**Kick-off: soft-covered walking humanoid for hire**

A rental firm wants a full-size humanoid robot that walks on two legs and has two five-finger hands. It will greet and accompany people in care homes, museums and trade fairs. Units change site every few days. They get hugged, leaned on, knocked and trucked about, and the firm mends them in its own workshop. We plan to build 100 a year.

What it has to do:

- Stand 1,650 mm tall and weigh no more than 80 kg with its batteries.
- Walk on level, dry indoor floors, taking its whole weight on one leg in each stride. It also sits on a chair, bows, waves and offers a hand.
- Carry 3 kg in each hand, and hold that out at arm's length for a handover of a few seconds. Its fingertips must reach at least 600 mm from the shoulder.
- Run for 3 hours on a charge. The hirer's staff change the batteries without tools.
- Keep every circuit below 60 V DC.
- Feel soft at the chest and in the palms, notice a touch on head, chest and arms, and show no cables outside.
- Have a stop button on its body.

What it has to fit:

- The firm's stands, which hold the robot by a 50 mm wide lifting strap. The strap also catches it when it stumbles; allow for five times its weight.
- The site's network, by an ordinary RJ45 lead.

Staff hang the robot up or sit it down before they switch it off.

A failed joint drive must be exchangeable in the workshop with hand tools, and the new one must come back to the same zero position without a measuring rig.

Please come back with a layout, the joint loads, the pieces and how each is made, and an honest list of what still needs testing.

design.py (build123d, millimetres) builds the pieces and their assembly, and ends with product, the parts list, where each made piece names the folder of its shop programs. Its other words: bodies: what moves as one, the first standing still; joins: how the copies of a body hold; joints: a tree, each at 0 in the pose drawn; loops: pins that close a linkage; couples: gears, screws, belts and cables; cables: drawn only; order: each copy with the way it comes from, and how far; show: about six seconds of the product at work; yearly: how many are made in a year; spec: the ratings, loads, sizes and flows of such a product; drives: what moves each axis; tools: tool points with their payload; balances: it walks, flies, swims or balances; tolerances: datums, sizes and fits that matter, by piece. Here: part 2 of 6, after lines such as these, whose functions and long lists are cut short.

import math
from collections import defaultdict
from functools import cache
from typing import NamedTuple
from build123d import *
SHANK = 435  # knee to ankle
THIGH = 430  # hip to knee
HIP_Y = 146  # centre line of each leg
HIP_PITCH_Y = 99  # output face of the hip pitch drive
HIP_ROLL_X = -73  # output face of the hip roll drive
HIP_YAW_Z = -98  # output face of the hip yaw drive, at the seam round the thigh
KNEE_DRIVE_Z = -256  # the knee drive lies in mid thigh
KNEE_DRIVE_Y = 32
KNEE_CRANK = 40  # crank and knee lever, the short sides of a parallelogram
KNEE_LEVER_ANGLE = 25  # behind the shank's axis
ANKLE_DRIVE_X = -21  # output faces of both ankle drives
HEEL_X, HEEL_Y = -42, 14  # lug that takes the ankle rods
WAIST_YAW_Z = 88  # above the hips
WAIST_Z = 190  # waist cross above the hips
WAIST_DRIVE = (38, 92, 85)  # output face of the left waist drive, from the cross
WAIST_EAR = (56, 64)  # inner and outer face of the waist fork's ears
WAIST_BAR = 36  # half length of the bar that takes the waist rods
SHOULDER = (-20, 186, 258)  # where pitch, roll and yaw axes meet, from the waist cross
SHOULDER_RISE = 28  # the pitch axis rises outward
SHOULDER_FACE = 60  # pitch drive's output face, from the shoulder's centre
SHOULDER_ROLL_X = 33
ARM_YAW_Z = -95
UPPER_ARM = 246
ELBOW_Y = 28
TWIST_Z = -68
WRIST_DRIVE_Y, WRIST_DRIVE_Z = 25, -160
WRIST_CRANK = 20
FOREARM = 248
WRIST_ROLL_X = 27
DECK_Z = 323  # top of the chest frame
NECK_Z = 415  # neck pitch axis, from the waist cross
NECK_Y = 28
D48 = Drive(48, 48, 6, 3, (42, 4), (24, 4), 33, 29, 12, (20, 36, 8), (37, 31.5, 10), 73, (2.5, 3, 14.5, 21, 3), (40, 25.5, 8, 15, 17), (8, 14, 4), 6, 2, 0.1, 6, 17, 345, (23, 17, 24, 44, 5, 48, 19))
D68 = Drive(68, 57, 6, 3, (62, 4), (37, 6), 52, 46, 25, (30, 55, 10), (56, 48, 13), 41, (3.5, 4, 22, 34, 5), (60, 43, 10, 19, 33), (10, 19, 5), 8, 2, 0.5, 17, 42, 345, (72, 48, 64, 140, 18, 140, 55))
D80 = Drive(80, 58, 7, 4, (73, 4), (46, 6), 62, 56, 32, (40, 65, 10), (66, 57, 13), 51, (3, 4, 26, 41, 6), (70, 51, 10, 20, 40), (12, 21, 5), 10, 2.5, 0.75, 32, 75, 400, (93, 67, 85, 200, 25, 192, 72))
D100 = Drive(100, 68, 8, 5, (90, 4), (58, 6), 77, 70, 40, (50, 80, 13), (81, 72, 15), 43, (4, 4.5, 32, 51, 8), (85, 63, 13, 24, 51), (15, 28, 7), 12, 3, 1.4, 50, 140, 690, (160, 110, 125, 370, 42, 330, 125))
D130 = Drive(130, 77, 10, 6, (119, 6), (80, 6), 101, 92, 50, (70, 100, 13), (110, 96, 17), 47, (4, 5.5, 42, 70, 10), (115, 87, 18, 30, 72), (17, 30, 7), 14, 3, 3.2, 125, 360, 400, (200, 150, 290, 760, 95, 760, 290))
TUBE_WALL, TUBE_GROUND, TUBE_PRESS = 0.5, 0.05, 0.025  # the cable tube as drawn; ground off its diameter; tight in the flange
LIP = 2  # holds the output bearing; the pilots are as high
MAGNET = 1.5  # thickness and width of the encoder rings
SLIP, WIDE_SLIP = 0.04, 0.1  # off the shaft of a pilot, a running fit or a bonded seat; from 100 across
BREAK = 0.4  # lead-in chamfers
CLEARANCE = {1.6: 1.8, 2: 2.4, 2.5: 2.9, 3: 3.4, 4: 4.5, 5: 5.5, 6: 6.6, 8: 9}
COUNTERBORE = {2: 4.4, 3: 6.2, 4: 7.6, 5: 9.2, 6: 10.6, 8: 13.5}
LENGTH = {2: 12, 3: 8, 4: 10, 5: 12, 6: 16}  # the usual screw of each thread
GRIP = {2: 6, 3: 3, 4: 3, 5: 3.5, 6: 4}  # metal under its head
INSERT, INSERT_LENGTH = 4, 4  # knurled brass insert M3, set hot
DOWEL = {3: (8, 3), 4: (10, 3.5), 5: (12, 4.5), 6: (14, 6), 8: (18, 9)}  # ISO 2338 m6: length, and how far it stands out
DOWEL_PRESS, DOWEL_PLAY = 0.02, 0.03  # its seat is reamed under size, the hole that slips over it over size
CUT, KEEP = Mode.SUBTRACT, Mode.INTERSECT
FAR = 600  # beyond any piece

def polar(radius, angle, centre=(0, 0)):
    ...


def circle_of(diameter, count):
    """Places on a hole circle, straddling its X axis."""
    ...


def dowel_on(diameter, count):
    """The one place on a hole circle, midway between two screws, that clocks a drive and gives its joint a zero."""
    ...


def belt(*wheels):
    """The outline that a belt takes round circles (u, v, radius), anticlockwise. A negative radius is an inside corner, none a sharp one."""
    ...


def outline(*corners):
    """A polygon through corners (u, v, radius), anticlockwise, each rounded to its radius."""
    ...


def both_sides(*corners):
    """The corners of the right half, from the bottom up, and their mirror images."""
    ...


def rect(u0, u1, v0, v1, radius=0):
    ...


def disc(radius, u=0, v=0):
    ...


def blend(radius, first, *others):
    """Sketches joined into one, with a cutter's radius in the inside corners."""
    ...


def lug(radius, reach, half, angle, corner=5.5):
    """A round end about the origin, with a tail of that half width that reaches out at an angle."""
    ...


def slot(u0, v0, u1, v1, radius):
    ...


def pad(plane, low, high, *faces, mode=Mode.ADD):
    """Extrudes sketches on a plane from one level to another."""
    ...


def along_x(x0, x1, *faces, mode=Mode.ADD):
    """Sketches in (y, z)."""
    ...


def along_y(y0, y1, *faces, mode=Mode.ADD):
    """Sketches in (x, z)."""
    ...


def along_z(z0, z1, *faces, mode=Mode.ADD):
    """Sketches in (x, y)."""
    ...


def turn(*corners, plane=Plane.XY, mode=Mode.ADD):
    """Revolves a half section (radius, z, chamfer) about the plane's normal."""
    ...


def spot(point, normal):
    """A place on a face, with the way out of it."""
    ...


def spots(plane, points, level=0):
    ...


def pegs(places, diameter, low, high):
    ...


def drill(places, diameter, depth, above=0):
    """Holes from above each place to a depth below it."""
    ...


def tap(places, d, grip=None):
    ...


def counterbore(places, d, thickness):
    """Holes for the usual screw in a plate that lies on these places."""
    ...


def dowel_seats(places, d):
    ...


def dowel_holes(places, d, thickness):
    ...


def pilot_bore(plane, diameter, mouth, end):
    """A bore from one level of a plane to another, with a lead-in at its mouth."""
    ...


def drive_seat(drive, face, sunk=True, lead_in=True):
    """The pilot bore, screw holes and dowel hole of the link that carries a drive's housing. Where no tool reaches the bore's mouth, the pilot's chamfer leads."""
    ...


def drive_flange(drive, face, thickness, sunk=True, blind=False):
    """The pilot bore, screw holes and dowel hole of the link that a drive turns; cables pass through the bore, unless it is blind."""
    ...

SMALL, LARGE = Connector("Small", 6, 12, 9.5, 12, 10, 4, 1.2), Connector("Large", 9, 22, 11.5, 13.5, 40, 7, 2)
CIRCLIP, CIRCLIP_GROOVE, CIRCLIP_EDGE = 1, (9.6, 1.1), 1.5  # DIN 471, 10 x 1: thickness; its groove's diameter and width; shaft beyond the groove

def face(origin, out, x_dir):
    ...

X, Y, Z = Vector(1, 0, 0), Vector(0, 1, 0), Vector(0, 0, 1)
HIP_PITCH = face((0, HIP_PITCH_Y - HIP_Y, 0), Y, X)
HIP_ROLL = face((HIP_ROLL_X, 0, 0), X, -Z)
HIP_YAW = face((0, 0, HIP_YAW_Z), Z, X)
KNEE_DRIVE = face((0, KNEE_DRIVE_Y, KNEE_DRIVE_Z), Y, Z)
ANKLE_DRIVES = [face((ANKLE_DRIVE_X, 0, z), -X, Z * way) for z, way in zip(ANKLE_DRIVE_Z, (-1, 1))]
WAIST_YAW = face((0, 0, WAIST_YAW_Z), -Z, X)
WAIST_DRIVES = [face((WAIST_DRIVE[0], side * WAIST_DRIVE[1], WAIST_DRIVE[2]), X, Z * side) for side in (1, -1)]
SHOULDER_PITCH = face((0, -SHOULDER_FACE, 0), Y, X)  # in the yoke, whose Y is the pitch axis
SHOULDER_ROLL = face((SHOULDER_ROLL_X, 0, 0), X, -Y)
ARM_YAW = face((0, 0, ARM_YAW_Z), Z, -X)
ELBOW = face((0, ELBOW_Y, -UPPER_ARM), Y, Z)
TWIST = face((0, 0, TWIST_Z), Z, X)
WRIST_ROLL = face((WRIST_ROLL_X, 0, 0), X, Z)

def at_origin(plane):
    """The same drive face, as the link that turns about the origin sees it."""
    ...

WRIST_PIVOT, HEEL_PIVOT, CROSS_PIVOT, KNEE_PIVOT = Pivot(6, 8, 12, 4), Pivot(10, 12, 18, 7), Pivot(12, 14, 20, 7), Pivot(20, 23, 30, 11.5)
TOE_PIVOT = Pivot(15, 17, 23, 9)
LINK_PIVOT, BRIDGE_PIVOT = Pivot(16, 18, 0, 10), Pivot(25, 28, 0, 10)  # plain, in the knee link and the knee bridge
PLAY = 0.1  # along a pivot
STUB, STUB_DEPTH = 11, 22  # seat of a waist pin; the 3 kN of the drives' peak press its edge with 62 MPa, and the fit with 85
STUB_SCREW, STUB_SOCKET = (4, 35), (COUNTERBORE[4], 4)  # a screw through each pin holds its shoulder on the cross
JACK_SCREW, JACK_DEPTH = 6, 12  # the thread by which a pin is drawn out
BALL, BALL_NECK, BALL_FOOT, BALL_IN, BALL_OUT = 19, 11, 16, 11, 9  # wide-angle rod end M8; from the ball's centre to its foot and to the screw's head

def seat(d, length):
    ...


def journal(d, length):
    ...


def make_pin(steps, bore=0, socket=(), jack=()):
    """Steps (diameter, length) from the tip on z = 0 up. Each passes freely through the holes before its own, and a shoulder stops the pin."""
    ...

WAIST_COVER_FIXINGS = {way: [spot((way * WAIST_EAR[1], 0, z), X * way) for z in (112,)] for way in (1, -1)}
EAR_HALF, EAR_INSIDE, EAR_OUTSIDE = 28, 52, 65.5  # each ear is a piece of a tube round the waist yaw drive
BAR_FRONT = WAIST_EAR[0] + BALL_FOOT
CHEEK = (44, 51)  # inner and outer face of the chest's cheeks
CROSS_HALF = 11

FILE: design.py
def make_waist_fork():
    """Rides on the waist yaw drive's housing and carries the cross on the roll axis."""
    foot, inner, outer = WAIST_YAW_Z + 1, *WAIST_EAR
    top = WAIST_Z + CROSS_HALF + 1
    ears = (rect(-outer, outer, -EAR_HALF, EAR_HALF) & disc(EAR_OUTSIDE)).face()
    with BuildPart() as fork:
        along_z(foot, top, ears)
        along_z(foot + D100.plate, top, disc(EAR_INSIDE), mode=CUT)
        along_z(WAIST_Z - 25, top, rect(-inner, inner, -FAR, FAR), mode=CUT)
        along_z(foot, foot + D100.plate, blend(8.2, disc(D100.ring), ears))
        along_z(foot - 5, foot + 1, sector(40, 50, 65, 80), sector(40, 50, -80, -65))  # lugs that meet the pelvis's tab 2 degrees past the range
        along_x(inner, BAR_FRONT, rect(-WAIST_BAR, WAIST_BAR, WAIST_Z - CROSS_HALF - 1, top))
        drive_seat(D100, WAIST_YAW, lead_in=False)
        along_x(-FAR, FAR, disc(CROSS_PIVOT.bush / 2, 0, WAIST_Z), mode=CUT)
        drill([spot((WAIST_BAR_X, side * WAIST_BAR, WAIST_Z), Y * side) for side in (1, -1)], 8, 14)
        drill(WAIST_COVER_FIXINGS[1] + WAIST_COVER_FIXINGS[-1], 3, outer - EAR_INSIDE + 0.1)
    return fork.part


WAIST_BAR_X = (WAIST_EAR[0] + BAR_FRONT) / 2


def make_waist_cross():
    long, wide = WAIST_EAR[0] - CROSS_PIVOT.gap, CHEEK[0] - CROSS_PIVOT.gap
    with BuildPart() as cross:
        along_z(-CROSS_HALF, CROSS_HALF, blend(12, rect(-long, long, -CROSS_HALF, CROSS_HALF), rect(-CROSS_HALF, CROSS_HALF, -wide, wide)))
        along_z(-CROSS_HALF, CROSS_HALF, disc(8), mode=CUT)  # cable way
        ends = [spot(way * reach, way) for way, reach in ((X, long), (-X, long), (Y, wide), (-Y, wide))]
        drill(ends, STUB, STUB_DEPTH + 1)
        drill(ends, STUB_SCREW[0], STUB_DEPTH + 10)
    return cross.part


HIP_DISC, HIP_WEB = 56, 40
YOKE_UPRIGHT, YOKE_BASE, YOKE_HALF = (-68, -54), (-90, -76), 23
HIP_COVER_FIXINGS = [spot((-47, y, YOKE_BASE[0]), -Z) for y in (-14, 14)]
ROLL_CAP_FIXING = [spot((HIP_ROLL_X - 5, D100.ring, 0), Y)]
THIGH_PLATE = (21, 31)
THIGH_TOP = HIP_YAW_Z + D100.seat
PRONG = (48, 66)
PRONG_SCREWS = [spot((way * 59.5, side * sum(THIGH_PLATE) / 2, THIGH_TOP), Z) for way in (1, -1) for side in (1, -1)]
PRONG_DOWELS = [spot((side * 51, side * sum(THIGH_PLATE) / 2, THIGH_TOP), Z) for side in (1, -1)]
THIGH_LUGS = {way: [spot((way * 60, y, THIGH_TOP), -Z) for y in (-9, 9)] for way in (1, -1)}
KNEE_BOSS, KNEE_NECK = 27, 22
SPACER_Z, SPACER_HALF = -366, 11
SPACER_SCREWS = (SPACER_Z - 14, SPACER_Z + 14)
SPACER_DOWELS = {side: [spot((side * 5.5, side * THIGH_PLATE[0], SPACER_Z + z), Y * side) for z in (-4.5, 4.5)] for side in (1, -1)}
KNEE_POST = [spot((SPACER_HALF, 0, SPACER_Z), X)]
KNEE_CHEEK = (THIGH_PLATE[1] + KNEE_PIVOT.gap, KNEE_DRIVE_Y + D130.plate)
CLEVIS = (KNEE_CHEEK[1], KNEE_CHEEK[1] + LINK_PIVOT.length + 0.4, 57)  # the slot that takes the knee link, and the outer face of its ear
LINK_EYE, LINK_HALF, LINK_SEATS, PIN_SOCKET = 15, 11, (14, 17), (COUNTERBORE[6], 6)
CRANK_PIN = polar(KNEE_CRANK, -KNEE_LEVER_ANGLE)  # the crank's X axis lies along the link when the knee is folded
KNEE_FLANGE = Plane.XY.rotated((0, 0, 30 - KNEE_LEVER_ANGLE))  # one of the crank's screws passes through its hollow pin
CRANK_HUB, KNEE_SPIGOT, SPIGOT_PLAY = 18, 20, 0.06  # the block beside the link's slot, and the spigot on it that the hardened journal is bonded to
KNEE_JOURNAL = (journal(BRIDGE_PIVOT.pin, BRIDGE_PIVOT.length + 0.5),)
BRIDGE_FOOT, BRIDGE_DECK, BRIDGE_TOP = 47, (CLEVIS[2] + 0.5, 62), CLEVIS[2] + KNEE_JOURNAL[0][1]  # levels of the bridge that carries the crank's outer bearing
BRIDGE_SCREW, BRIDGE_GRIP, BRIDGE_DOWEL = 30, 8, 8
KNEE_MOUNTS = spots(KNEE_DRIVE, circle_of(*D130.mount), D130.seat)
BRIDGE_SCREWS, REAR_KNEE_MOUNTS = [p.offset(D130.plate) for p in KNEE_MOUNTS[:3]], KNEE_MOUNTS[3:]  # the drive's three front screws clamp the bridge too
BRIDGE_DOWELS = spots(KNEE_DRIVE, [polar(61, angle) for angle in (16, 164)], -1)
KNEE_LEVER = polar(KNEE_CRANK, -90 - KNEE_LEVER_ANGLE)
KNEE_LINK = THIGH + KNEE_DRIVE_Z
SHANK_WEB = (ANKLE_DRIVE_X + 1, ANKLE_DRIVE_X - D80.seat)
SHANK_HALF, SHANK_FRONT = 46, 13
ANKLE_FORK = (16, 24)
FOOT_EAR = 25
FOOT_PLATE = (-44, -36)
AXLE_SEATS = (19, 21)
KNEE_AXLE = (seat(AXLE_SEATS[0], KNEE_CHEEK[1] - KNEE_CHEEK[0]), journal(KNEE_PIVOT.pin, 2 * KNEE_CHEEK[0]), seat(AXLE_SEATS[1], KNEE_CHEEK[1] - KNEE_CHEEK[0]))
KNEE_LINK_PIN = (seat(LINK_SEATS[0], KNEE_CHEEK[1] - KNEE_CHEEK[0]), journal(LINK_PIVOT.pin, CLEVIS[1] - CLEVIS[0]), seat(LINK_SEATS[1], CLEVIS[2] - CLEVIS[1]))
CROSS_PIN = (seat(STUB, STUB_DEPTH), journal(CROSS_PIVOT.pin, 9))
ANKLE_CROSS = (FOOT_EAR - CROSS_PIVOT.gap, ANKLE_FORK[0] - CROSS_PIVOT.gap)  # half length and half width
ROLL_SEAT, ROLL_EYE = 14, 11.5  # the pitch pin runs right through the ankle's cross and through an eye in the roll pin, which it locks
ANKLE_ROLL_PIN = (journal(HEEL_PIVOT.pin, 7.5), seat(ROLL_SEAT, 2 * ANKLE_CROSS[0]), journal(TOE_PIVOT.pin, 10))
PITCH_PIN_TIP = ANKLE_FORK[1] + 2 * PLAY + CIRCLIP_GROOVE[1] + CIRCLIP_EDGE  # from the ankle's middle
ANKLE_PITCH_PIN = (journal(HEEL_PIVOT.pin, PITCH_PIN_TIP - ANKLE_CROSS[1]), seat(STUB, 2 * ANKLE_CROSS[1]), journal(CROSS_PIVOT.pin, 9))
SHIN_FIXINGS = {side: [spot((6, side * y, -42), Y * side)] for side, y in ((1, CLEVIS[2]), (-1, KNEE_CHEEK[1]))}
CALF_FIXINGS = {side: [spot((-5, side * SHANK_HALF, -178), Y * side), spot((0, side * ANKLE_FORK[1], -SHANK + 32), Y * side)] for side in (1, -1)}


def make_hip_bracket():
    """The hip disc: from the pitch drive's output round to the roll drive's housing."""
    inner, back = HIP_PITCH_Y - HIP_Y, HIP_ROLL_X + D100.seat
    with BuildPart() as bracket:
        along_y(inner, inner + D130.plate, lug(HIP_DISC, -back, HIP_WEB, 180, 10))
        along_x(back, back + D100.plate, lug(D100.ring, -inner, HIP_WEB, 180) & rect(inner, FAR, -FAR, FAR))
        drive_flange(D130, HIP_PITCH, D130.plate)
        along_y(inner + D130.plate - 1, inner + D130.plate, disc(31), disc(51.2) - disc(48), mode=CUT)  # rings round the cable way
        drive_seat(D100, HIP_ROLL, sunk=False)
        tap(ROLL_CAP_FIXING, 3, 2)
    return bracket.part


def make_hip_yoke():
    """From the roll drive's output down to the yaw drive's."""
    with BuildPart() as yoke:
        along_x(*YOKE_UPRIGHT, belt((-YOKE_HALF, YOKE_BASE[0]), (YOKE_HALF, YOKE_BASE[0]), (YOKE_HALF + 30, -52, -30), (0, 0, D100.disc), (-YOKE_HALF - 30, -52, -30)))
        along_x(HIP_ROLL_X, YOKE_UPRIGHT[0], disc(D100.disc))
        along_y(-YOKE_HALF, YOKE_HALF, outline((YOKE_UPRIGHT[1] - 1, -77), (-29, -77), (-29, YOKE_BASE[1]), (-35, YOKE_BASE[1], 8.2), (YOKE_UPRIGHT[1], -36, 20), (YOKE_UPRIGHT[1], -30),
                                               (YOKE_UPRIGHT[1] - 1, -30)))  # gusset
        along_z(*YOKE_BASE, lug(D100.disc, -YOKE_UPRIGHT[0], YOKE_HALF, 180, 10))
        along_z(HIP_YAW_Z, YOKE_BASE[0], disc(D100.disc))
        along_z(HIP_YAW_Z + 1, YOKE_BASE[0], sector(30, 49, -8, 8))  # tab that stops the thigh's yaw
        along_x(-D100.disc, D100.disc, outline((27, YOKE_BASE[1]), (D100.disc + 1, YOKE_BASE[1] - 8), (D100.disc + 1, YOKE_BASE[1])),
                outline((-27, YOKE_BASE[1]), (-D100.disc - 1, YOKE_BASE[1]), (-D100.disc - 1, YOKE_BASE[1] - 8)), mode=CUT)  # passes under the drum as the leg swings in
        drive_flange(D100, HIP_ROLL, YOKE_UPRIGHT[1] - HIP_ROLL_X)
        drive_flange(D100, HIP_YAW, YOKE_BASE[1] - HIP_YAW_Z)
        tap(HIP_COVER_FIXINGS, 3, 2.5)
    return yoke.part


def make_thigh_head():
    corner = (PRONG[1] - 6, THIGH_PLATE[1] - 4)
    with BuildPart() as head:
        along_z(THIGH_TOP, HIP_YAW_Z - 1, belt((corner[0], -corner[1], 6), (*corner, 6), (0, 0, D100.ring), (-corner[0], corner[1], 6), (-corner[0], -corner[1], 6), (0, 0, D100.ring)))
        along_z(HIP_YAW_Z - 2, HIP_YAW_Z + 4, sector(40, 50, 55, 70), sector(40, 50, -70, -55))  # lugs that meet the yoke's tab 2 degrees past the range
        drive_seat(D100, HIP_YAW)
        counterbore(PRONG_SCREWS, 5, D100.plate)
        dowel_holes(PRONG_DOWELS, 3, D100.plate)
        drill(THIGH_LUGS[1] + THIGH_LUGS[-1], CLEARANCE[3], D100.plate)
        add(pegs(THIGH_LUGS[1] + THIGH_LUGS[-1], COUNTERBORE[3], -D100.plate, INSERT_LENGTH - LENGTH[3]), mode=CUT)
    return head.part


def make_thigh_plate(side):
    """The outer plate carries the knee drive; the inner one fits on the drive's body, which keeps its thin ring round."""
    low, high = sorted(side * y for y in THIGH_PLATE)
    ring, notch = 70, HIP_YAW_Z + D100.back - 9
    with BuildPart() as plate:
        along_y(low, high, blend(32, disc(ring, 0, KNEE_DRIVE_Z), rect(-PRONG[1], PRONG[1], KNEE_DRIVE_Z, THIGH_TOP), rect(-KNEE_NECK, KNEE_NECK, -THIGH, KNEE_DRIVE_Z), disc(KNEE_BOSS, 0, -THIGH)))
        along_y(low, high, rect(-PRONG[0], PRONG[0], notch, 0, 10), mode=CUT)
        pilot_bore(spot((0, 0, -THIGH), Y * side), KNEE_PIVOT.bush, *THIGH_PLATE[::-1])
        if side > 0:
            drive_seat(D130, KNEE_DRIVE, sunk=False)
            counterbore(REAR_KNEE_MOUNTS, D130.screw, D130.plate)
            drill(BRIDGE_DOWELS, BRIDGE_DOWEL - DOWEL_PRESS, D130.plate)
        else:
            along_y(low, high, disc(D130.od / 2 + WIDE_SLIP, 0, KNEE_DRIVE_Z), mode=CUT)
        counterbore([spot((0, side * THIGH_PLATE[0], z), Y * side) for z in SPACER_SCREWS], 6, high - low)
        dowel_holes(SPACER_DOWELS[side], 4, high - low)
        tap([p for p in PRONG_SCREWS if p.origin.Y * side > 0], 5)
        dowel_seats([p for p in PRONG_DOWELS if p.origin.Y * side > 0], 3)
    return plate.part


def make_thigh_spacer():
    with BuildPart() as spacer:
        along_y(-THIGH_PLATE[0], THIGH_PLATE[0], rect(-SPACER_HALF, SPACER_HALF, SPACER_Z - 22, SPACER_Z + 22, 4))
        drill([spot((0, THIGH_PLATE[0], z), Y) for z in SPACER_SCREWS], 6, 2 * THIGH_PLATE[0])
        dowel_seats(SPACER_DOWELS[1] + SPACER_DOWELS[-1], 4)
        drill(KNEE_POST, CLEARANCE[3], 2 * SPACER_HALF)
        add(pegs(KNEE_POST, COUNTERBORE[3], -2 * SPACER_HALF, -5), mode=CUT)
    return spacer.part


def make_knee_crank():
    """A crankshaft: the link's clevis is closed by a block on the side that the link never swings to, and a journal stands on its outer ear."""
    low, high, top = (y - KNEE_DRIVE_Y for y in CLEVIS)
    corner = (KNEE_CRANK, 8, 6)
    with BuildPart() as crank:
        along_z(0, low, belt((0, 0, D130.disc), (*CRANK_PIN, LINK_EYE)))
        drive_flange(D130, KNEE_FLANGE, low, blind=True)
        along_z(low, top, belt((0, 0, CRANK_HUB), (*CRANK_PIN, LINK_EYE - 1), corner))
        along_z(low, high, rect(-FAR, FAR, -FAR, round(CRANK_PIN[1] + LINK_EYE + 0.5, 1)), mode=CUT)
        along_z(top, top + BRIDGE_PIVOT.length, disc((KNEE_SPIGOT - SPIGOT_PLAY) / 2))
        along_z(0, low, disc(LINK_SEATS[0] / 2, *CRANK_PIN), mode=CUT)
        along_z(high, top, disc(LINK_SEATS[1] / 2, *CRANK_PIN), mode=CUT)
    return crank.part


def make_knee_bridge():
    """Reaches over the crank from the front, where neither crank nor link passes, so that the link pulls between two bearings.

    Of the link's 21 kN at the peak, the bush takes 14, at 56 MPa, and the drive's bearing 7.
    """
    foot, room, boss, axis = THIGH_PLATE[1], D130.disc + 1, CRANK_HUB + 1, Pos(0, KNEE_DRIVE_Z)
    (top, front, bottom), (upper, lower) = ([(p.origin.X, p.origin.Z - KNEE_DRIVE_Z) for p in places] for places in (BRIDGE_SCREWS, BRIDGE_DOWELS))
    back = [(*top, 8.5), (*upper, 7.5), (0, 0, boss), (*lower, 7.5), (*bottom, 8.5)]
    swing = (disc(room) & rect(-FAR, boss, -FAR, FAR)).face()
    with BuildPart() as bridge:
        along_y(foot, BRIDGE_FOOT, axis * belt(*back, (*front, 7)))
        along_y(BRIDGE_FOOT, BRIDGE_DECK[1], axis * belt(*back, (40, 0, 8)))
        along_y(BRIDGE_DECK[1], BRIDGE_TOP, axis * belt((0, 0, boss), (22, -22, 6), (22, 22, 6)))
        along_y(foot, KNEE_CHEEK[1] + 1, axis * disc(room), mode=CUT)
        along_y(foot, BRIDGE_DECK[0], axis * swing.fillet_2d(5.2, swing.vertices().group_by(Axis.X)[-1]), mode=CUT)
        pilot_bore(spot((0, 0, KNEE_DRIVE_Z), Y), BRIDGE_PIVOT.bush, BRIDGE_TOP, BRIDGE_DECK[0])
        drill(BRIDGE_SCREWS, CLEARANCE[D130.screw], 0, BRIDGE_GRIP)
        add(pegs(BRIDGE_SCREWS, COUNTERBORE[D130.screw], BRIDGE_GRIP, FAR), mode=CUT)
        dowel_holes(BRIDGE_DOWELS, BRIDGE_DOWEL, DOWEL[BRIDGE_DOWEL][1] + 1)
    return bridge.part


def make_knee_link():
    """Straight, and in a clevis at both ends. The drive's peak puts 21 kN in it at the ends of the range: 100 MPa in the bar, 135 on a bush."""
    with BuildPart() as link:
        along_z(0, LINK_PIVOT.length, blend(30, disc(LINK_EYE), rect(0, KNEE_LINK, -LINK_HALF, LINK_HALF), disc(LINK_EYE, KNEE_LINK)))
        for x in (0, KNEE_LINK):
            pilot_bore(spot((x, 0, 0), Z), LINK_PIVOT.bush, LINK_PIVOT.length, 0)
    return link.part


def make_shank_frame():
    """A channel, open to the front, with a fork at each end; both ankle drives sit in its web."""
    back, floor = SHANK_WEB
    u, v = KNEE_LEVER
    with BuildPart() as frame:
        along_y(-SHANK_HALF, SHANK_HALF, belt((0, -SHANK, SHANK_FRONT + 1), (SHANK_FRONT + 40, -400, -40), (SHANK_FRONT + 40, -70, -40), (0, 0, KNEE_BOSS), (u, v, LINK_EYE),
                                              (back - 6, -64, -6), (back + 60, -330, 60)))
        along_x(-FAR, FAR, outline(*both_sides((ANKLE_FORK[1], -FAR), (ANKLE_FORK[1], -385, 40), (SHANK_HALF, -228, 40), (SHANK_HALF, -90, 8), (KNEE_CHEEK[1], -78, 8), (KNEE_CHEEK[1], FAR))), mode=KEEP)
        along_x(-FAR, FAR, rect(-KNEE_CHEEK[0], KNEE_CHEEK[0], -58, FAR, 6), rect(-ANKLE_FORK[0], ANKLE_FORK[0], -FAR, 42 - SHANK, 6), mode=CUT)
        along_x(floor, FAR, outline(*both_sides((29, -292, 6), (41, -222, 20), (41, -92, 8), (KNEE_CHEEK[0], -72, 8), (KNEE_CHEEK[0], -40))),
                outline(*both_sides((17, -383, 6), (28, -298, 6))), mode=CUT)
        along_y(CLEVIS[0], CLEVIS[2], belt((u, v, LINK_EYE - 1), (6, v - 13, 6), (6, v + 11, 6)))  # the knee link's clevis
        along_y(*CLEVIS[:2], rect(-FAR, round(u + LINK_EYE + 0.5), v - 22, 0), mode=CUT)
        for drive in ANKLE_DRIVES:
            drive_seat(D80, drive)
        along_y(-FAR, 0, disc(AXLE_SEATS[0] / 2), disc(HEEL_PIVOT.bush / 2, 0, -SHANK), mode=CUT)
        along_y(0, FAR, disc(AXLE_SEATS[1] / 2), disc(LINK_SEATS[0] / 2, u, v), disc(CROSS_PIVOT.bush / 2, 0, -SHANK), mode=CUT)
        along_y(CLEVIS[1], FAR, disc(LINK_SEATS[1] / 2, u, v), mode=CUT)
        drill([p for side in (1, -1) for p in SHIN_FIXINGS[side] + CALF_FIXINGS[side]], 3, 10)
    return frame.part


def make_ankle_cross():
    long, wide = ANKLE_CROSS
    with BuildPart() as cross:
        along_z(-CROSS_HALF, CROSS_HALF, outline(*both_sides((CROSS_HALF, -wide), (long, -CROSS_HALF), (long, CROSS_HALF), (CROSS_HALF, wide))))
        along_x(-long, long, disc(ROLL_SEAT / 2), mode=CUT)
        along_y(-wide, wide, disc(STUB / 2), mode=CUT)
    return cross.part


def ankle_roll_pin_blank():
    return make_pin(ANKLE_ROLL_PIN, socket=(JACK_SCREW, JACK_DEPTH))


def make_ankle_roll_pin():
    blank = ankle_roll_pin_blank()
    with BuildPart() as pin:
        add(blank)
        along_y(-ROLL_SEAT, ROLL_SEAT, disc(ROLL_EYE / 2, 0, ANKLE_ROLL_PIN[0][1] + ANKLE_CROSS[0]), mode=CUT)
    return pin.part


def make_ankle_pitch_pin():
    """Its shoulder holds it one way, and a circlip outside the fork the other. The drives' peak presses its seats with 26 MPa."""
    blank, (root, wide) = make_pin(ANKLE_PITCH_PIN), CIRCLIP_GROOVE
    with BuildPart() as pin:
        add(blank)
        along_z(CIRCLIP_EDGE, CIRCLIP_EDGE + wide, disc(STUB) - disc(root / 2), mode=CUT)
    return pin.part


def foot_outline(grow=0):
    return belt((-50, 0, 28 + grow), (20, -230, -200 + grow), (118, 0, 42 + grow), (20, 230, -200 + grow))


def make_foot_plate():
    low, high = FOOT_PLATE
    with BuildPart() as plate:
        along_z(low, high, foot_outline())
        along_z(high, CROSS_HALF + 1, rect(FOOT_EAR, FOOT_EAR + 9, -HEEL_Y, HEEL_Y, 2), rect(HEEL_X - 9, -FOOT_EAR, -HEEL_Y, HEEL_Y, 2))
        along_z(high, high + 10, blend(5.2, rect(FOOT_EAR + 4, 110, -4, 4, 3), rect(FOOT_EAR, FOOT_EAR + 9, -HEEL_Y, HEEL_Y, 2)))  # rib toward the toe
        along_z(low + 3, high, *(slot(62, side * 17, 112, side * 20, 7) for side in (1, -1)), slot(130, -14, 130, 14, 9), mode=CUT)
        along_z(BALL_FOOT / 2 + 1, FAR, rect(-FAR, -FOOT_EAR - 9, -FAR, FAR), mode=CUT)  # clears the rod ends as the foot rolls
        along_x(0, FAR, disc(TOE_PIVOT.bush / 2), mode=CUT)
        along_x(-FOOT_EAR - 8, 0, disc(HEEL_PIVOT.bush / 2), mode=CUT)
        drill([spot((HEEL_X, HEEL_Y, 0), Y)], 8, 2 * HEEL_Y)
    return plate.part


# ================================================================ chest frame
CHEST_FRONT, CHEST_BACK = (WAIST_DRIVE[0] + D80.seat, WAIST_DRIVE[0] - 1), (-77, -70)
FRAME_BOTTOM = 45
BAY = (45, 87, 311)  # half width, bottom and top of the battery bay
SHOULDER_PLATE = (-137, -128)  # along the pitch axis
CONE = (42.5, 49.5)
CONE_SCREWS = [spot((x, SHOULDER_PLATE[1], z), -Y) for x, z in circle_of(90, 4)]
CONE_DOWELS = ((45, 0), (-45, 0))
SHOULDER_HOLE, FEED_NOTCH = 32, (12, 39.5)  # round the pitch drive's plugs; half width and reach of the notch for the arm's feed
TRAY_SCREWS = [spot((x, SHOULDER_PLATE[0], -15), -Y) for x in (-39, 39)]
SHOULDER_EDGE_SCREWS, SHOULDER_EDGE_DOWELS = (30, -5), (37, 6)
CHEEK_SCREWS, CHEEK_DOWELS = (58, 72), (49, 81)
DECK, DECK_HALF, DECK_SCREWS, DECK_DOWELS = 7, 40, (-30, 30), (-18, 18)
HANDLE_Y, HANDLE_Z, HANDLE_FOOT, HANDLE_SCREW = 58, 352, 11, (8, 50)
HANDLE_PAD, HANDLE_RIB = -96, (48, 56, 236)  # two ribs carry the handle's pads down the back plate: both flanks, and their lower end
BAY_TABS = (130, 205)
BAY_SCREWS = [spot((CHEST_BACK[0], y, z), -X) for z in BAY_TABS for y in (52, -52)]
BACK_FIXINGS = [spot((CHEST_BACK[0], y, z), -X) for y, z in ((0, 328), (-18, 70), (18, 70))]
BELLY_FIXINGS = [spot((CHEST_BACK[0], side * 95, 85), -X) for side in (1, -1)]
CHEST_POSTS = [spot((CHEST_FRONT[1], side * 38, 308), X) for side in (1, -1)]
PAD_POSTS = [spot((CHEST_FRONT[1], y, z), X) for y, z in ((38, 116), (-38, 116))]
HANDLE_SCREWS, HANDLE_DOWELS = ([spot((HANDLE_PAD, side * HANDLE_Y, z), -X) for side in (1, -1)] for z in (HANDLE_Z, HANDLE_Z - HANDLE_FOOT))
REGULATOR_Y, REGULATOR_WAY_Z = -58, 144.5  # its wires run straight through both chest plates
REGULATOR_SCREWS = [spot((CHEST_BACK[0], REGULATOR_Y + y, 67), -X) for y in (-24, 24)]
POWER_BOARD = (96, 104, 176)  # width, height and the height of its centre
POWER_SCREWS = [spot((CHEST_FRONT[1], y, POWER_BOARD[2] + z), X) for y in (-43, 43) for z in (-47, 47)]
SPACER = 5
COMPUTER_Z = 268
COMPUTER_SCREWS = [spot((CHEST_FRONT[1], y, COMPUTER_Z + z), X) for y, z in ((-36, -25), (36, 25))]
CONTROLLER_SCREWS = [spot((CHEST_BACK[1], y, 62), X) for y in (-26, 26)]
CONTACTOR_SCREWS = [spot((CHEST_FRONT[1], y, 75), X) for y in (-16, 16)]
ROUND_WAY, UPPER_WAY, LOWER_WAY = (5.5, 0), (7, 12), (7.5, 6)  # cable ways: radius, and half the straight run
CHEST_WAYS = {"Cable bush": (56, 200, ROUND_WAY), "Upper cable bush": (58, 264, UPPER_WAY), "Lower cable bush": (32, 64, LOWER_WAY)}
NECK_WAY_Z = 312
FAN_Y, FAN_Z, FAN, FAN_HOLE = 76, 300, 20, 17
FAN_SCREWS = {side: [spot((CHEST_BACK[1], side * (FAN_Y + d), FAN_Z + d), X) for d in (-16, 16)] for side in (1, -1)}


def cable_way(radius, run):
    return slot(0, -run, 0, run, radius) if run else disc(radius)


def shoulder_frame(side):
    """From the chest to a shoulder's centre, with Y along the pitch axis and outward."""
    return Pos(SHOULDER[0], side * SHOULDER[1], SHOULDER[2]) * Rot(90 - side * (90 - SHOULDER_RISE), 0, 0)


def cross_places(cheek, shoulder, deck):
    """Where cheeks, shoulder plates and deck meet the two chest plates: (y, z) of holes at those places along their edges."""
    slant = Pos(SHOULDER) * Rot(SHOULDER_RISE, 0, 0)
    left = [(sum(CHEEK) / 2, z) for z in cheek] + [tuple((slant * Pos(0, sum(SHOULDER_PLATE) / 2, z)).position)[1:] for z in shoulder]
    return left + [(-y, z) for y, z in left] + [(y, DECK_Z - DECK / 2) for y in deck]


def plate_places(way, cheek=(), shoulder=(), deck=()):
    x = CHEST_FRONT[0] if way > 0 else CHEST_BACK[1]
    return [spot((x, y, z), X * way) for y, z in cross_places(cheek, shoulder, deck)]


def plate_screws(way):
    return plate_places(way, CHEEK_SCREWS, SHOULDER_EDGE_SCREWS, DECK_SCREWS)


def plate_dowels(way):
    """Two dowels set each member on the front plate, and one in each cheek sets the back plate."""
    return plate_places(1, CHEEK_DOWELS, SHOULDER_EDGE_DOWELS, DECK_DOWELS) if way > 0 else plate_places(-1, CHEEK_DOWELS[:1])


def handle_feet(grow=0):
    return [slot(side * HANDLE_Y, HANDLE_Z - HANDLE_FOOT, side * HANDLE_Y, HANDLE_Z, HANDLE_FOOT + grow) for side in (1, -1)]


def make_chest_front_plate():
    _, y, z = WAIST_DRIVE
    with BuildPart() as plate:
        along_x(*CHEST_FRONT, belt(*both_sides((y, z, D80.ring), (77 + 25, 160, -25), (67, DECK_Z - 7, 10))))
        along_x(*CHEST_FRONT, rect(-26, 26, DECK_Z - 0.5, FAR, 8), mode=CUT)  # clears the neck
        along_x(*CHEST_FRONT, rect(-35, 35, 136, 228, 8), rect(-26, 26, 242, 296, 8), mode=CUT)
        along_x(*CHEST_FRONT, disc(ROUND_WAY[0], 0, NECK_WAY_Z), disc(ROUND_WAY[0], REGULATOR_Y, REGULATOR_WAY_Z), mode=CUT)
        along_x(*CHEST_FRONT, *(Pos(side * y, z) * cable_way(*way) for side in (1, -1) for y, z, way in CHEST_WAYS.values()), mode=CUT)
        for drive in WAIST_DRIVES:
            drive_seat(D80, face(drive.origin, X, Z))
        counterbore(plate_screws(1), 4, D80.plate)
        dowel_holes(plate_dowels(1), 3, D80.plate)
        drill(POWER_SCREWS, 3, D80.plate)
        drill(CHEST_POSTS + PAD_POSTS, CLEARANCE[3], D80.plate)
        counterbore([Plane(p.origin, z_dir=-X) for p in COMPUTER_SCREWS + CONTACTOR_SCREWS], 3, D80.plate)
        add(pegs(CHEST_POSTS + PAD_POSTS, COUNTERBORE[3], -D80.plate, -4), mode=CUT)
    return plate.part


def make_chest_back_plate():
    thickness, (inner, outer, low) = CHEST_BACK[1] - CHEST_BACK[0], HANDLE_RIB
    edge, top = HANDLE_Y + HANDLE_FOOT, HANDLE_Z + HANDLE_FOOT
    rib = outline((inner, low, 3.9), (outer, low, 3.9), (outer, top - 42, 8.2), (edge, top - 30, 8.2), (edge, top, 9.9), (inner, top, 9.9))
    with BuildPart() as plate:
        along_x(*CHEST_BACK, outline(*both_sides((70, FRAME_BOTTOM, 10), (104, 78, 6), (104, 92, 6), (77, 125, 20), (77, 255, 20), (97, 272, 8), (97, 322, 6), (edge, 336, 8), (edge, top, 9.9),
                                                 (inner, top, 9.9), (inner, 336, 6))))
        along_x(HANDLE_PAD, CHEST_BACK[0], rib, rib.mirror(Plane.YZ))
        along_x(*CHEST_BACK, rect(-BAY[0] - 0.5, BAY[0] + 0.5, BAY[1] - 0.5, BAY[2] + 0.5, 5.5), *(disc(FAN_HOLE, side * FAN_Y, FAN_Z) for side in (1, -1)), mode=CUT)
        along_x(*CHEST_BACK, disc(ROUND_WAY[0], REGULATOR_Y, REGULATOR_WAY_Z), mode=CUT)
        counterbore(plate_screws(-1), 4, thickness)
        dowel_holes(plate_dowels(-1), 3, thickness)
        drill(BAY_SCREWS + BACK_FIXINGS + BELLY_FIXINGS + REGULATOR_SCREWS + FAN_SCREWS[1] + FAN_SCREWS[-1], 3, thickness)
        drill(HANDLE_SCREWS, HANDLE_SCREW[0], 21)
        dowel_seats(HANDLE_DOWELS, 5)
        counterbore([Plane(p.origin, z_dir=-X) for p in CONTROLLER_SCREWS], 3, thickness)
    return plate.part


def make_chest_cheek():
    """Hangs the chest on the waist cross; drawn about its own middle plane."""
    half = (CHEEK[1] - CHEEK[0]) / 2
    with BuildPart() as cheek:
        along_y(-half, half, belt((0, 0, 12), (CHEST_FRONT[0], FRAME_BOTTOM), (CHEST_FRONT[0], BAY[1] - 2), (CHEST_BACK[1], BAY[1] - 2), (CHEST_BACK[1], FRAME_BOTTOM)))
        along_y(-half, half, disc(CROSS_PIVOT.bush / 2), outline((-4, 18, 6), (16, 50, 6), (16, 73, 6), (-54, 73, 6), (-54, 50, 6)), mode=CUT)
        tap([spot((x, 0, z), X * way) for way, x in ((1, CHEST_FRONT[0]), (-1, CHEST_BACK[1])) for z in CHEEK_SCREWS], 4)
        dowel_seats([spot((p.origin.X, 0, p.origin.Z), p.z_dir) for p in plate_places(1, CHEEK_DOWELS)[:2] + plate_dowels(-1)[:1]], 3)
    return cheek.part


def make_chest_deck():
    with BuildPart() as deck:
        along_z(DECK_Z - DECK, DECK_Z, rect(CHEST_BACK[1], CHEST_FRONT[0], -DECK_HALF, DECK_HALF))
        along_z(DECK_Z - 1, DECK_Z + 6, sector(28, 34, 262, 278))  # post that stops the neck's yaw
        along_z(DECK_Z - DECK, DECK_Z, rect(-57, -30, -22, 22, 6), mode=CUT)
        drive_flange(D48, face((0, 0, DECK_Z), -Z, X), DECK)
        tap(plate_places(1, deck=DECK_SCREWS) + plate_places(-1, deck=DECK_SCREWS), 4)
        dowel_seats(plate_places(1, deck=DECK_DOWELS), 3)
    return deck.part


def make_shoulder_plate():
    """The right one is the left one turned over."""
    half, (wide, reach) = (CHEST_FRONT[0] - CHEST_BACK[1]) / 2, FEED_NOTCH
    with BuildPart() as plate:
        along_y(*SHOULDER_PLATE, outline(*both_sides((26, -48, 12), (half, -22, 12), (half, 40))))
        along_y(*SHOULDER_PLATE, blend(3, disc(SHOULDER_HOLE), rect(-wide, wide, -reach, 0, 5.2)), mode=CUT)
        drill(TRAY_SCREWS, 3, SHOULDER_PLATE[1] - SHOULDER_PLATE[0])
        counterbore(CONE_SCREWS, 4, SHOULDER_PLATE[1] - SHOULDER_PLATE[0])
        tap([spot((way * half, sum(SHOULDER_PLATE) / 2, z), X * way) for way in (1, -1) for z in SHOULDER_EDGE_SCREWS], 4)
        dowel_seats([spot((way * half, sum(SHOULDER_PLATE) / 2, z), X * way) for way in (1, -1) for z in SHOULDER_EDGE_DOWELS], 3)
        dowel_holes([spot((x, SHOULDER_PLATE[1], z), -Y) for x, z in CONE_DOWELS], 3, SHOULDER_PLATE[1] - SHOULDER_PLATE[0])
    return plate.part


def make_shoulder_cone():
    """The shoulder's root, which holds the pitch drive; z = 0 is that drive's output face."""
    foot, bore = SHOULDER_PLATE[1] + SHOULDER_FACE, D80.od / 2 + 0.5
    with BuildPart() as cone:
        turn((D80.nose / 2, -1), (CONE[0], -1, BREAK), (CONE[1], foot + 12), (CONE[1], foot, BREAK), (bore, foot, BREAK), (bore, D80.seat), (D80.nose / 2, D80.seat, BREAK))
        counterbore(spots(Plane.XY, circle_of(*D80.mount), D80.seat), 4, D80.plate)
        dowel_holes(spots(Plane.XY, dowel_on(*D80.mount), D80.seat), D80.screw, D80.plate)
        tap([spot((x, y, foot), -Z) for x, y in circle_of(90, 4)], 4)
        dowel_seats([spot((x, y, foot), -Z) for x, y in CONE_DOWELS], 3)
        along_z(-6, -1, slot(-FAR, 0, 1 - CONE[0], 0, 1.1), mode=CUT)  # zero mark
    return cone.part

# ================================================================ clock spring behind each shoulder pitch drive
# The arm's wires cross this joint as a flat band, which winds and unwinds in a loose spiral between a reel and a tray, on PTFE grease. z = 0 is the drive's output face.
SPIRAL, SPIRAL_ROOM = (15, 30.5), 6.2  # radius of the reel's hub and of the tray's wall; from the tray's floor to the reel's flange
BAND_SLOT = 2.4  # the band is etched at both ends of the spiral, and bedded in such a slot with polyurethane adhesive
REEL_WALL, REEL_PLAY = 1.2, 0.2  # of reel and tray; round stem, key and the tray's spigot
REEL_GAP, REEL_CLEAR = 0.7, 1  # between reel and tray, too narrow for the band's edge; to their neighbours
REEL_BEND = (SPIRAL[0] + BAND_SLOT / 2) / 2  # radius of the slot from the axis to the hub's rim
STEM_BORE, STEM_FLAT = 3.2, 2.5  # from the axis
BARB, STEM_SLIT = 0.5, 16
TRAY_FRONT = D80.board_back - LARGE.high - 2 * REEL_PLAY  # just over the plugs
TRAY_FLOOR = TRAY_FRONT - REEL_WALL
TRAY_RIB, TRAY_WINDOW = 12, 72  # degrees to each side of the bottom


def sector(inner, outer, start, end):
    return (disc(outer) - disc(inner)) & outline((0, 0), polar(FAR, start), polar(FAR, end))


def make_cable_reel():
    """Turns with the arm. Its stem lines the cable tube and snaps behind the output flange's mouth; the flat at its tip enters the yoke one way only."""
    tube, tail, tip = D80.tube / 2 - TUBE_WALL, D80.board_back - 0.3 - MAGNET, D80.plate - 0.5
    stem, hub, rim, catch = tube - REEL_PLAY, SPIRAL[0], SPIRAL[1] - REEL_GAP, LIP - 0.8
    front, flange = D80.back - 1 - REEL_CLEAR, TRAY_FLOOR - SPIRAL_ROOM
    back = flange - REEL_WALL
    with BuildPart() as reel:
        turn((STEM_BORE, tip), (STEM_BORE + 0.9, tip), (tube + BARB, LIP + BREAK), (tube + BARB, catch + REEL_PLAY + BARB), (stem, catch), (stem, tail), (D80.tube / 2, tail), (D80.tube / 2 + 1, front),
             (hub, front, BREAK), (hub, flange), (rim, flange), (rim, back, BREAK), (STEM_BORE, back))
        along_z(back, front - REEL_WALL, disc(REEL_BEND + BAND_SLOT / 2, -REEL_BEND) - disc(REEL_BEND - BAND_SLOT / 2, -REEL_BEND), mode=CUT)  # one way round for each arm
        along_z(flange, front - REEL_WALL, rect(-FAR, 4.5 - hub, -FAR, FAR) - disc(REEL_BEND, -REEL_BEND), mode=CUT)  # blunts the slot's lips
        along_z(catch, tip, rect(-FAR, -STEM_FLAT, -FAR, FAR) - disc(stem), mode=CUT)
        along_y(-FAR, FAR, outline((STEM_FLAT, catch), (FAR, catch), (FAR, tip), (STEM_FLAT - 0.8, tip), (STEM_FLAT, tip - 0.8)), mode=CUT)
        along_y(-1, 1, rect(-FAR, FAR, LIP - STEM_SLIT, tip), mode=CUT)
    return reel.part


def make_cable_tray():
    """Sits in the shoulder plate's hole. The band is fast behind the rib, and leaves for the drive's plug through the window beyond it."""
    outside, wall, seat, back = SHOULDER_HOLE - REEL_PLAY, SPIRAL[1], SHOULDER_PLATE[0] + SHOULDER_FACE, TRAY_FLOOR - SPIRAL_ROOM - REEL_WALL - REEL_CLEAR
    hole, rib_face, ears = SPIRAL[0] + REEL_GAP, wall - BAND_SLOT, [(p.origin.X, -p.origin.Z) for p in TRAY_SCREWS]
    bay = Plane((shoulder_frame(1) * SHOULDER_PITCH.location).inverse() * Plane.ZX.location)
    with BuildPart() as tray:
        turn((hole, TRAY_FRONT), (outside, TRAY_FRONT, BREAK), (outside, back), (wall, back), (wall, TRAY_FLOOR), (hole, TRAY_FLOOR))
        along_z(seat - GRIP[3], seat, *(slot(0, 0, *ear, 5) - disc(wall) - disc(CLEARANCE[3] / 2, *ear) for ear in ears))
        along_z(TRAY_FLOOR - SPIRAL_ROOM + REEL_GAP, TRAY_FLOOR, sector(rib_face - 1, rib_face, 90 - TRAY_RIB, 90 + TRAY_RIB))
        fillet(tray.edges(Select.LAST).filter_by(Axis.Z), BREAK)
        along_z(TRAY_FLOOR, TRAY_FRONT, *(sector(rib_face, wall, *sorted((90 + way * TRAY_RIB, 90 + way * TRAY_WINDOW))) for way in (1, -1)), mode=CUT)
        pad(bay, 0, BAY[0] + REEL_CLEAR, disc(FAR), mode=CUT)  # clears the battery bay
    return tray.part


SHOULDER_RING = 40
BARREL_FIXINGS = {1: [spot((SHOULDER_ROLL_X - 1, -44.5, 11), X)], -1: [spot((SHOULDER_ROLL_X + D80.seat, -44.5, -11), -X)]}
ARM_HALF = 17  # of the arm's flat members
ARM_BASE, ARM_WAY_Z = 13, -68
BRACKET_FRONT, BRACKET_GROOVE = SHOULDER_ROLL_X + ARM_BASE, (4.2, 5)  # its cable groove: half width and depth
CAP_FIXINGS = {(way, side): [spot((x, side * 10, z), X * way)] for way, x, z in ((1, BRACKET_FRONT, -76), (-1, SHOULDER_ROLL_X, -60)) for side in (1, -1)}
ARM_LEG, ARM_LEG_HALF = (39, 45), 12  # the upper arm is a closed frame round its yaw drive
ARM_WINDOW, ARM_BRIDGE = -182, (41, -207)  # the window's lower edge; half width and lower edge of the bridge under it
UPPER_ARM_FIXINGS = {side: [spot((-8, side * ARM_BRIDGE[0], z), Y * side)] for side, z in ((1, -201), (-1, -191))}
CUFF_FIXINGS = [spot((x, ELBOW_Y + 7, -60), Y) for x in (-5, 5)]
FOREARM_LEG = (D48.od / 2 + 1, D48.od / 2 + 7)
WRIST_FORK, WRIST_BRIDGE = (36, 41), (-197, -190)
FOREARM_FIXINGS = {1: [spot((0, FOREARM_LEG[1], -92), Y), spot((3, WRIST_FORK[1], 20 - FOREARM), Y)], -1: [spot((-11, FOREARM_LEG[0], -128.7), -Y), spot((3, -WRIST_FORK[1], 20 - FOREARM), -Y)]}
WRIST_LINK = FOREARM + WRIST_DRIVE_Z
WRIST_STUB, WRIST_LINK_SEAT, WRIST_LINK_BORE, WRIST_LINK_PLATE = 5, 4, 5, 3
GIMBAL_HALF = WRIST_FORK[0] - WRIST_PIVOT.gap
WRIST_PIN = (seat(WRIST_STUB, 9), journal(WRIST_PIVOT.pin, 6))
WRIST_LINK_PIN = (seat(WRIST_LINK_SEAT, 5.8), (WRIST_LINK_BORE - SLIP, WRIST_LINK_PLATE + 2 * PLAY), (7.5, 1.5))
HAND_BASE, HAND_HALF = (-52, -46), 12
PALM_SCREWS = [spot((x, y, HAND_BASE[0]), -Z) for x in (-17, 17) for y in (-7, 7)]
WRIST_COVER_FIXINGS = {way: [spot((way * (WRIST_ROLL_X + D48.plate), 0, sum(HAND_BASE) / 2), X * way)] for way in (1, -1)}
HEAD_PLATE = (44, 50)
BROW_Z, CHASSIS_TOP = 96, 117
FACE_POSTS = [spot((HEAD_PLATE[1], y, z), X) for y in (-22, 22) for z in (58, 112)]  # two rows: a hand on the crown pushes and pulls them, and bends them little
CAMERA, CAMERA_TILT = (76, 10, 10), 8  # wide, high and deep; it looks down, from close behind its window
CAMERA_PLANE = face((80, 0, BROW_Z + 2.5), X.rotate(Axis.Y, CAMERA_TILT), Y)
CAMERA_SCREWS = [Plane(p.origin, z_dir=-p.z_dir) for p in spots(CAMERA_PLANE, [(-22.5, 0), (22.5, 0)], -CAMERA[2])]
CAMERA_BRACKET_SCREWS = [spot((HEAD_PLATE[1], y, BROW_Z + 4), X) for y in (-10, 10)]
SPEAKER_SCREWS = [spot((HEAD_PLATE[0], y, 42), X) for y in (-24, 12)]
MICROPHONE_SCREWS = [spot((HEAD_PLATE[0], y, 76), X) for y in (-12, 12)]


def make_shoulder_yoke():
    """The shoulder ring, and the ear that carries the roll drive."""
    root = D80.plate - SHOULDER_FACE
    flank = ((-32, 25, 10), (root + 3.2, 21, -3.2), (root, 23, 0), (root - 1, 23, 0))
    with BuildPart() as yoke:
        along_y(-SHOULDER_FACE, root, disc(SHOULDER_RING))
        along_x(SHOULDER_ROLL_X + D80.seat, SHOULDER_ROLL_X - 1, belt((0, 0, D80.ring), *flank, *((y, -z, r) for y, z, r in reversed(flank))))
        drive_flange(D80, SHOULDER_PITCH, D80.plate, sunk=False, blind=True)
        pad(SHOULDER_PITCH, 0, D80.plate, rect(-6.5, STEM_FLAT + REEL_PLAY, -6.5, 6.5, 2.7), mode=CUT)  # drives the cable reel by its flat
        drive_seat(D80, SHOULDER_ROLL, lead_in=False)
        drill(BARREL_FIXINGS[1] + BARREL_FIXINGS[-1], 3, D80.plate)
        middle = D80.plate / 2 - SHOULDER_FACE
        for way in (1, -1):  # a slot and a pin hole in the ring, on each side
            along_z(*sorted((way * 33, way * FAR)), rect(-19, -5, middle - 2, middle + 2, 1.6), disc(1.4, 9, middle), mode=CUT)
    return yoke.part


def make_shoulder_bracket():
    """From the roll drive's output down to the arm yaw drive's."""
    top, (wide, deep) = ARM_YAW_Z + ARM_BASE, BRACKET_GROOVE
    with BuildPart() as bracket:
        along_x(SHOULDER_ROLL_X, BRACKET_FRONT, lug(D80.disc, -ARM_YAW_Z, ARM_HALF, -90, 10))
        along_z(ARM_YAW_Z, top, lug(D68.disc, BRACKET_FRONT, ARM_HALF, 0))
        along_y(-ARM_HALF, ARM_HALF, rect(SHOULDER_ROLL_X - 6, SHOULDER_ROLL_X, top, top + 6) - disc(6, SHOULDER_ROLL_X - 6, top + 6))  # fillet
        drive_flange(D80, SHOULDER_ROLL, ARM_BASE)
        drive_flange(D68, ARM_YAW, ARM_BASE)
        drill(CAP_FIXINGS[1, 1] + CAP_FIXINGS[1, -1] + CAP_FIXINGS[-1, 1] + CAP_FIXINGS[-1, -1], 3, 8)
        along_x(BRACKET_FRONT - deep, BRACKET_FRONT, rect(-wide, wide, ARM_WAY_Z, 0), mode=CUT)
        along_x(SHOULDER_ROLL_X, BRACKET_FRONT, disc(ROUND_WAY[0], 0, ARM_WAY_Z), mode=CUT)
    return bracket.part


def stepped_frame(drive, upright, axis, out, half, inner_step, outer_step):
    """A ring round an upright drive, and a leg that steps in under it to a ring round a cross drive."""
    leg, top = drive.od / 2 + 1, upright.origin.Z
    along_y(out + drive.seat, leg + 6, Pos(0, axis) * lug(drive.ring, top - 1 - axis, half, 90))
    along_y(0, leg, rect(-FAR, FAR, axis + inner_step, top), mode=CUT)
    along_y(out - 1, FAR, rect(-FAR, FAR, -FAR, axis + outer_step), mode=CUT)
    along_z(top + drive.seat, top - 1, lug(drive.ring, leg + 6, half, 90))
    drive_seat(drive, upright, lead_in=False)
    drive_seat(drive, face((0, out, axis), Y, Z))


def make_upper_arm_frame():
    """Two legs from the yaw drive's ring to a bridge, and under that the elbow drive's ring."""
    (inner, outer), (bridge, bottom), top = ARM_LEG, ARM_BRIDGE, ARM_YAW_Z - 1
    sides = [(outer, top), (-outer, top), (-outer, ARM_WINDOW + 3, 5.2), (-bridge, ARM_WINDOW - 3, 5.2), (-bridge, bottom + 11), (-10, bottom), (bridge, bottom), (bridge, ARM_WINDOW - 3, 5.2),
             (outer, ARM_WINDOW + 3, 5.2)]
    with BuildPart() as frame:
        along_x(-ARM_LEG_HALF, ARM_LEG_HALF, outline(*sides) - rect(-inner, inner, ARM_WINDOW, ARM_YAW_Z + D68.seat, 5.2))
        along_z(ARM_YAW_Z + D68.seat, top, blend(5.5, disc(D68.ring), rect(-ARM_LEG_HALF, ARM_LEG_HALF, -outer, outer)))
        ear = belt((0, -UPPER_ARM, D68.ring), (0, bottom, 18))
        along_y(ELBOW_Y + D68.seat, ELBOW_Y - 1, blend(8.2, ear, rect(-ARM_LEG_HALF, ARM_LEG_HALF, bottom, ARM_WINDOW)))
        drive_seat(D68, ARM_YAW, lead_in=False)
        drive_seat(D68, ELBOW)
        tap(UPPER_ARM_FIXINGS[1] + UPPER_ARM_FIXINGS[-1], 3)
    return frame.part


def make_neck_frame():
    """Drawn as it is milled, upside down."""
    with BuildPart() as frame:
        stepped_frame(D48, face((0, 0, NECK_Z - DECK_Z), Z, -X), 0, NECK_Y, 14, 27.5, 21)
        top = NECK_Z - DECK_Z
        along_z(top + D48.seat, top - 1, sector(25, 34, -10, 5), sector(25, 34, 175, 190))  # lugs that meet the deck's post 2 degrees past the range
    return frame.part


def make_elbow_bracket():
    """From the elbow drive's output down to the twist drive's."""
    with BuildPart() as bracket:
        along_y(ELBOW_Y, ELBOW_Y + 7, lug(D68.disc, -TWIST_Z, D48.disc, -90, 10))
        along_z(TWIST_Z, TWIST_Z + D48.plate, lug(D48.disc, ELBOW_Y + 7, D48.disc, 90))
        drive_flange(D68, at_origin(ELBOW), 7)
        drive_flange(D48, TWIST, D48.plate)
        drill(CUFF_FIXINGS, 3, 7)
        along_y(ELBOW_Y + 4, ELBOW_Y + 7, rect(-2.6, 2.6, -38, 0), mode=CUT)  # cable way
        along_y(ELBOW_Y, ELBOW_Y + 7, slot(0, -46, 0, -34, 3), mode=CUT)
    return bracket.part


def make_forearm_frame():
    with BuildPart() as frame:
        stepped_frame(D48, TWIST, WRIST_DRIVE_Z, WRIST_DRIVE_Y, 14, 26.5, 20)
        web = (WRIST_DRIVE_Y + D48.seat, WRIST_DRIVE_Y - 1)
        along_y(*web, blend(3.2, disc(D48.ring, 0, WRIST_DRIVE_Z), rect(-8, 14, WRIST_BRIDGE[0], WRIST_DRIVE_Z)) - disc(D48.ring - 0.5, 0, WRIST_DRIVE_Z))
        along_y(-WRIST_FORK[1], WRIST_FORK[1], belt((0, -FOREARM, 8), (14, WRIST_BRIDGE[0]), (14, WRIST_BRIDGE[1]), (-8, WRIST_BRIDGE[1])))
        along_x(-FAR, FAR, rect(-WRIST_FORK[0], WRIST_FORK[0], -FAR, WRIST_BRIDGE[0], 5.2), mode=CUT)
        along_y(-FAR, FAR, disc(WRIST_PIVOT.bush / 2, 0, -FOREARM), mode=CUT)
        drill(FOREARM_FIXINGS[1] + FOREARM_FIXINGS[-1], 3, 6)
    return frame.part


def make_wrist_crank():
    with BuildPart() as crank:
        along_z(0, D48.plate, belt((0, 0, D48.disc), (WRIST_CRANK, 0, 5)))
        drive_flange(D48, Plane.XY, D48.plate)
        along_z(0, D48.plate, disc(WRIST_LINK_SEAT / 2, WRIST_CRANK), mode=CUT)
    return crank.part


def make_wrist_link():
    with BuildPart() as link:
        along_z(0, WRIST_LINK_PLATE, blend(10, disc(5), rect(0, WRIST_LINK, -3.5, 3.5), disc(5, WRIST_LINK)))
        along_z(0, WRIST_LINK_PLATE, disc(WRIST_LINK_BORE / 2), disc(WRIST_LINK_BORE / 2, WRIST_LINK), mode=CUT)
    return link.part


def make_wrist_gimbal():
    """Holds the roll drive, and swings in the forearm's fork."""
    front, (inner, outer) = WRIST_ROLL_X - 1, FOREARM_LEG
    with BuildPart() as gimbal:
        along_x(WRIST_ROLL_X + D48.seat, front, blend(3.2, disc(D48.ring), rect(-outer, outer, -7, 7)))
        along_y(inner, outer, belt((front, -7), (front, 7), (-WRIST_CRANK, 0, 7)))
        along_y(-outer, -inner, belt((front, -7), (front, 7), (0, 0, 7)))
        along_y(outer, GIMBAL_HALF, disc(6))
        along_y(-GIMBAL_HALF, -outer, disc(6))
        drive_seat(D48, WRIST_ROLL)
        along_y(-FAR, FAR, disc(WRIST_STUB / 2), disc(WRIST_LINK_SEAT / 2, -WRIST_CRANK), mode=CUT)
    return gimbal.part


def make_hand_bracket():
    front = WRIST_ROLL_X + D48.plate
    with BuildPart() as bracket:
        along_x(WRIST_ROLL_X, front, lug(D48.disc, -HAND_BASE[0], HAND_HALF, -90))
        along_z(*HAND_BASE, rect(-front, front, -HAND_HALF, HAND_HALF))
        drive_flange(D48, WRIST_ROLL, D48.plate)
        along_z(*HAND_BASE, slot(-4, 0, 4, 0, 5), mode=CUT)  # cable ways
        along_x(WRIST_ROLL_X, front, disc(4.5, 0, -32), mode=CUT)
        drill(PALM_SCREWS, CLEARANCE[3], HAND_BASE[1] - HAND_BASE[0])
        tap(WRIST_COVER_FIXINGS[1] + WRIST_COVER_FIXINGS[-1], 3)
    return bracket.part
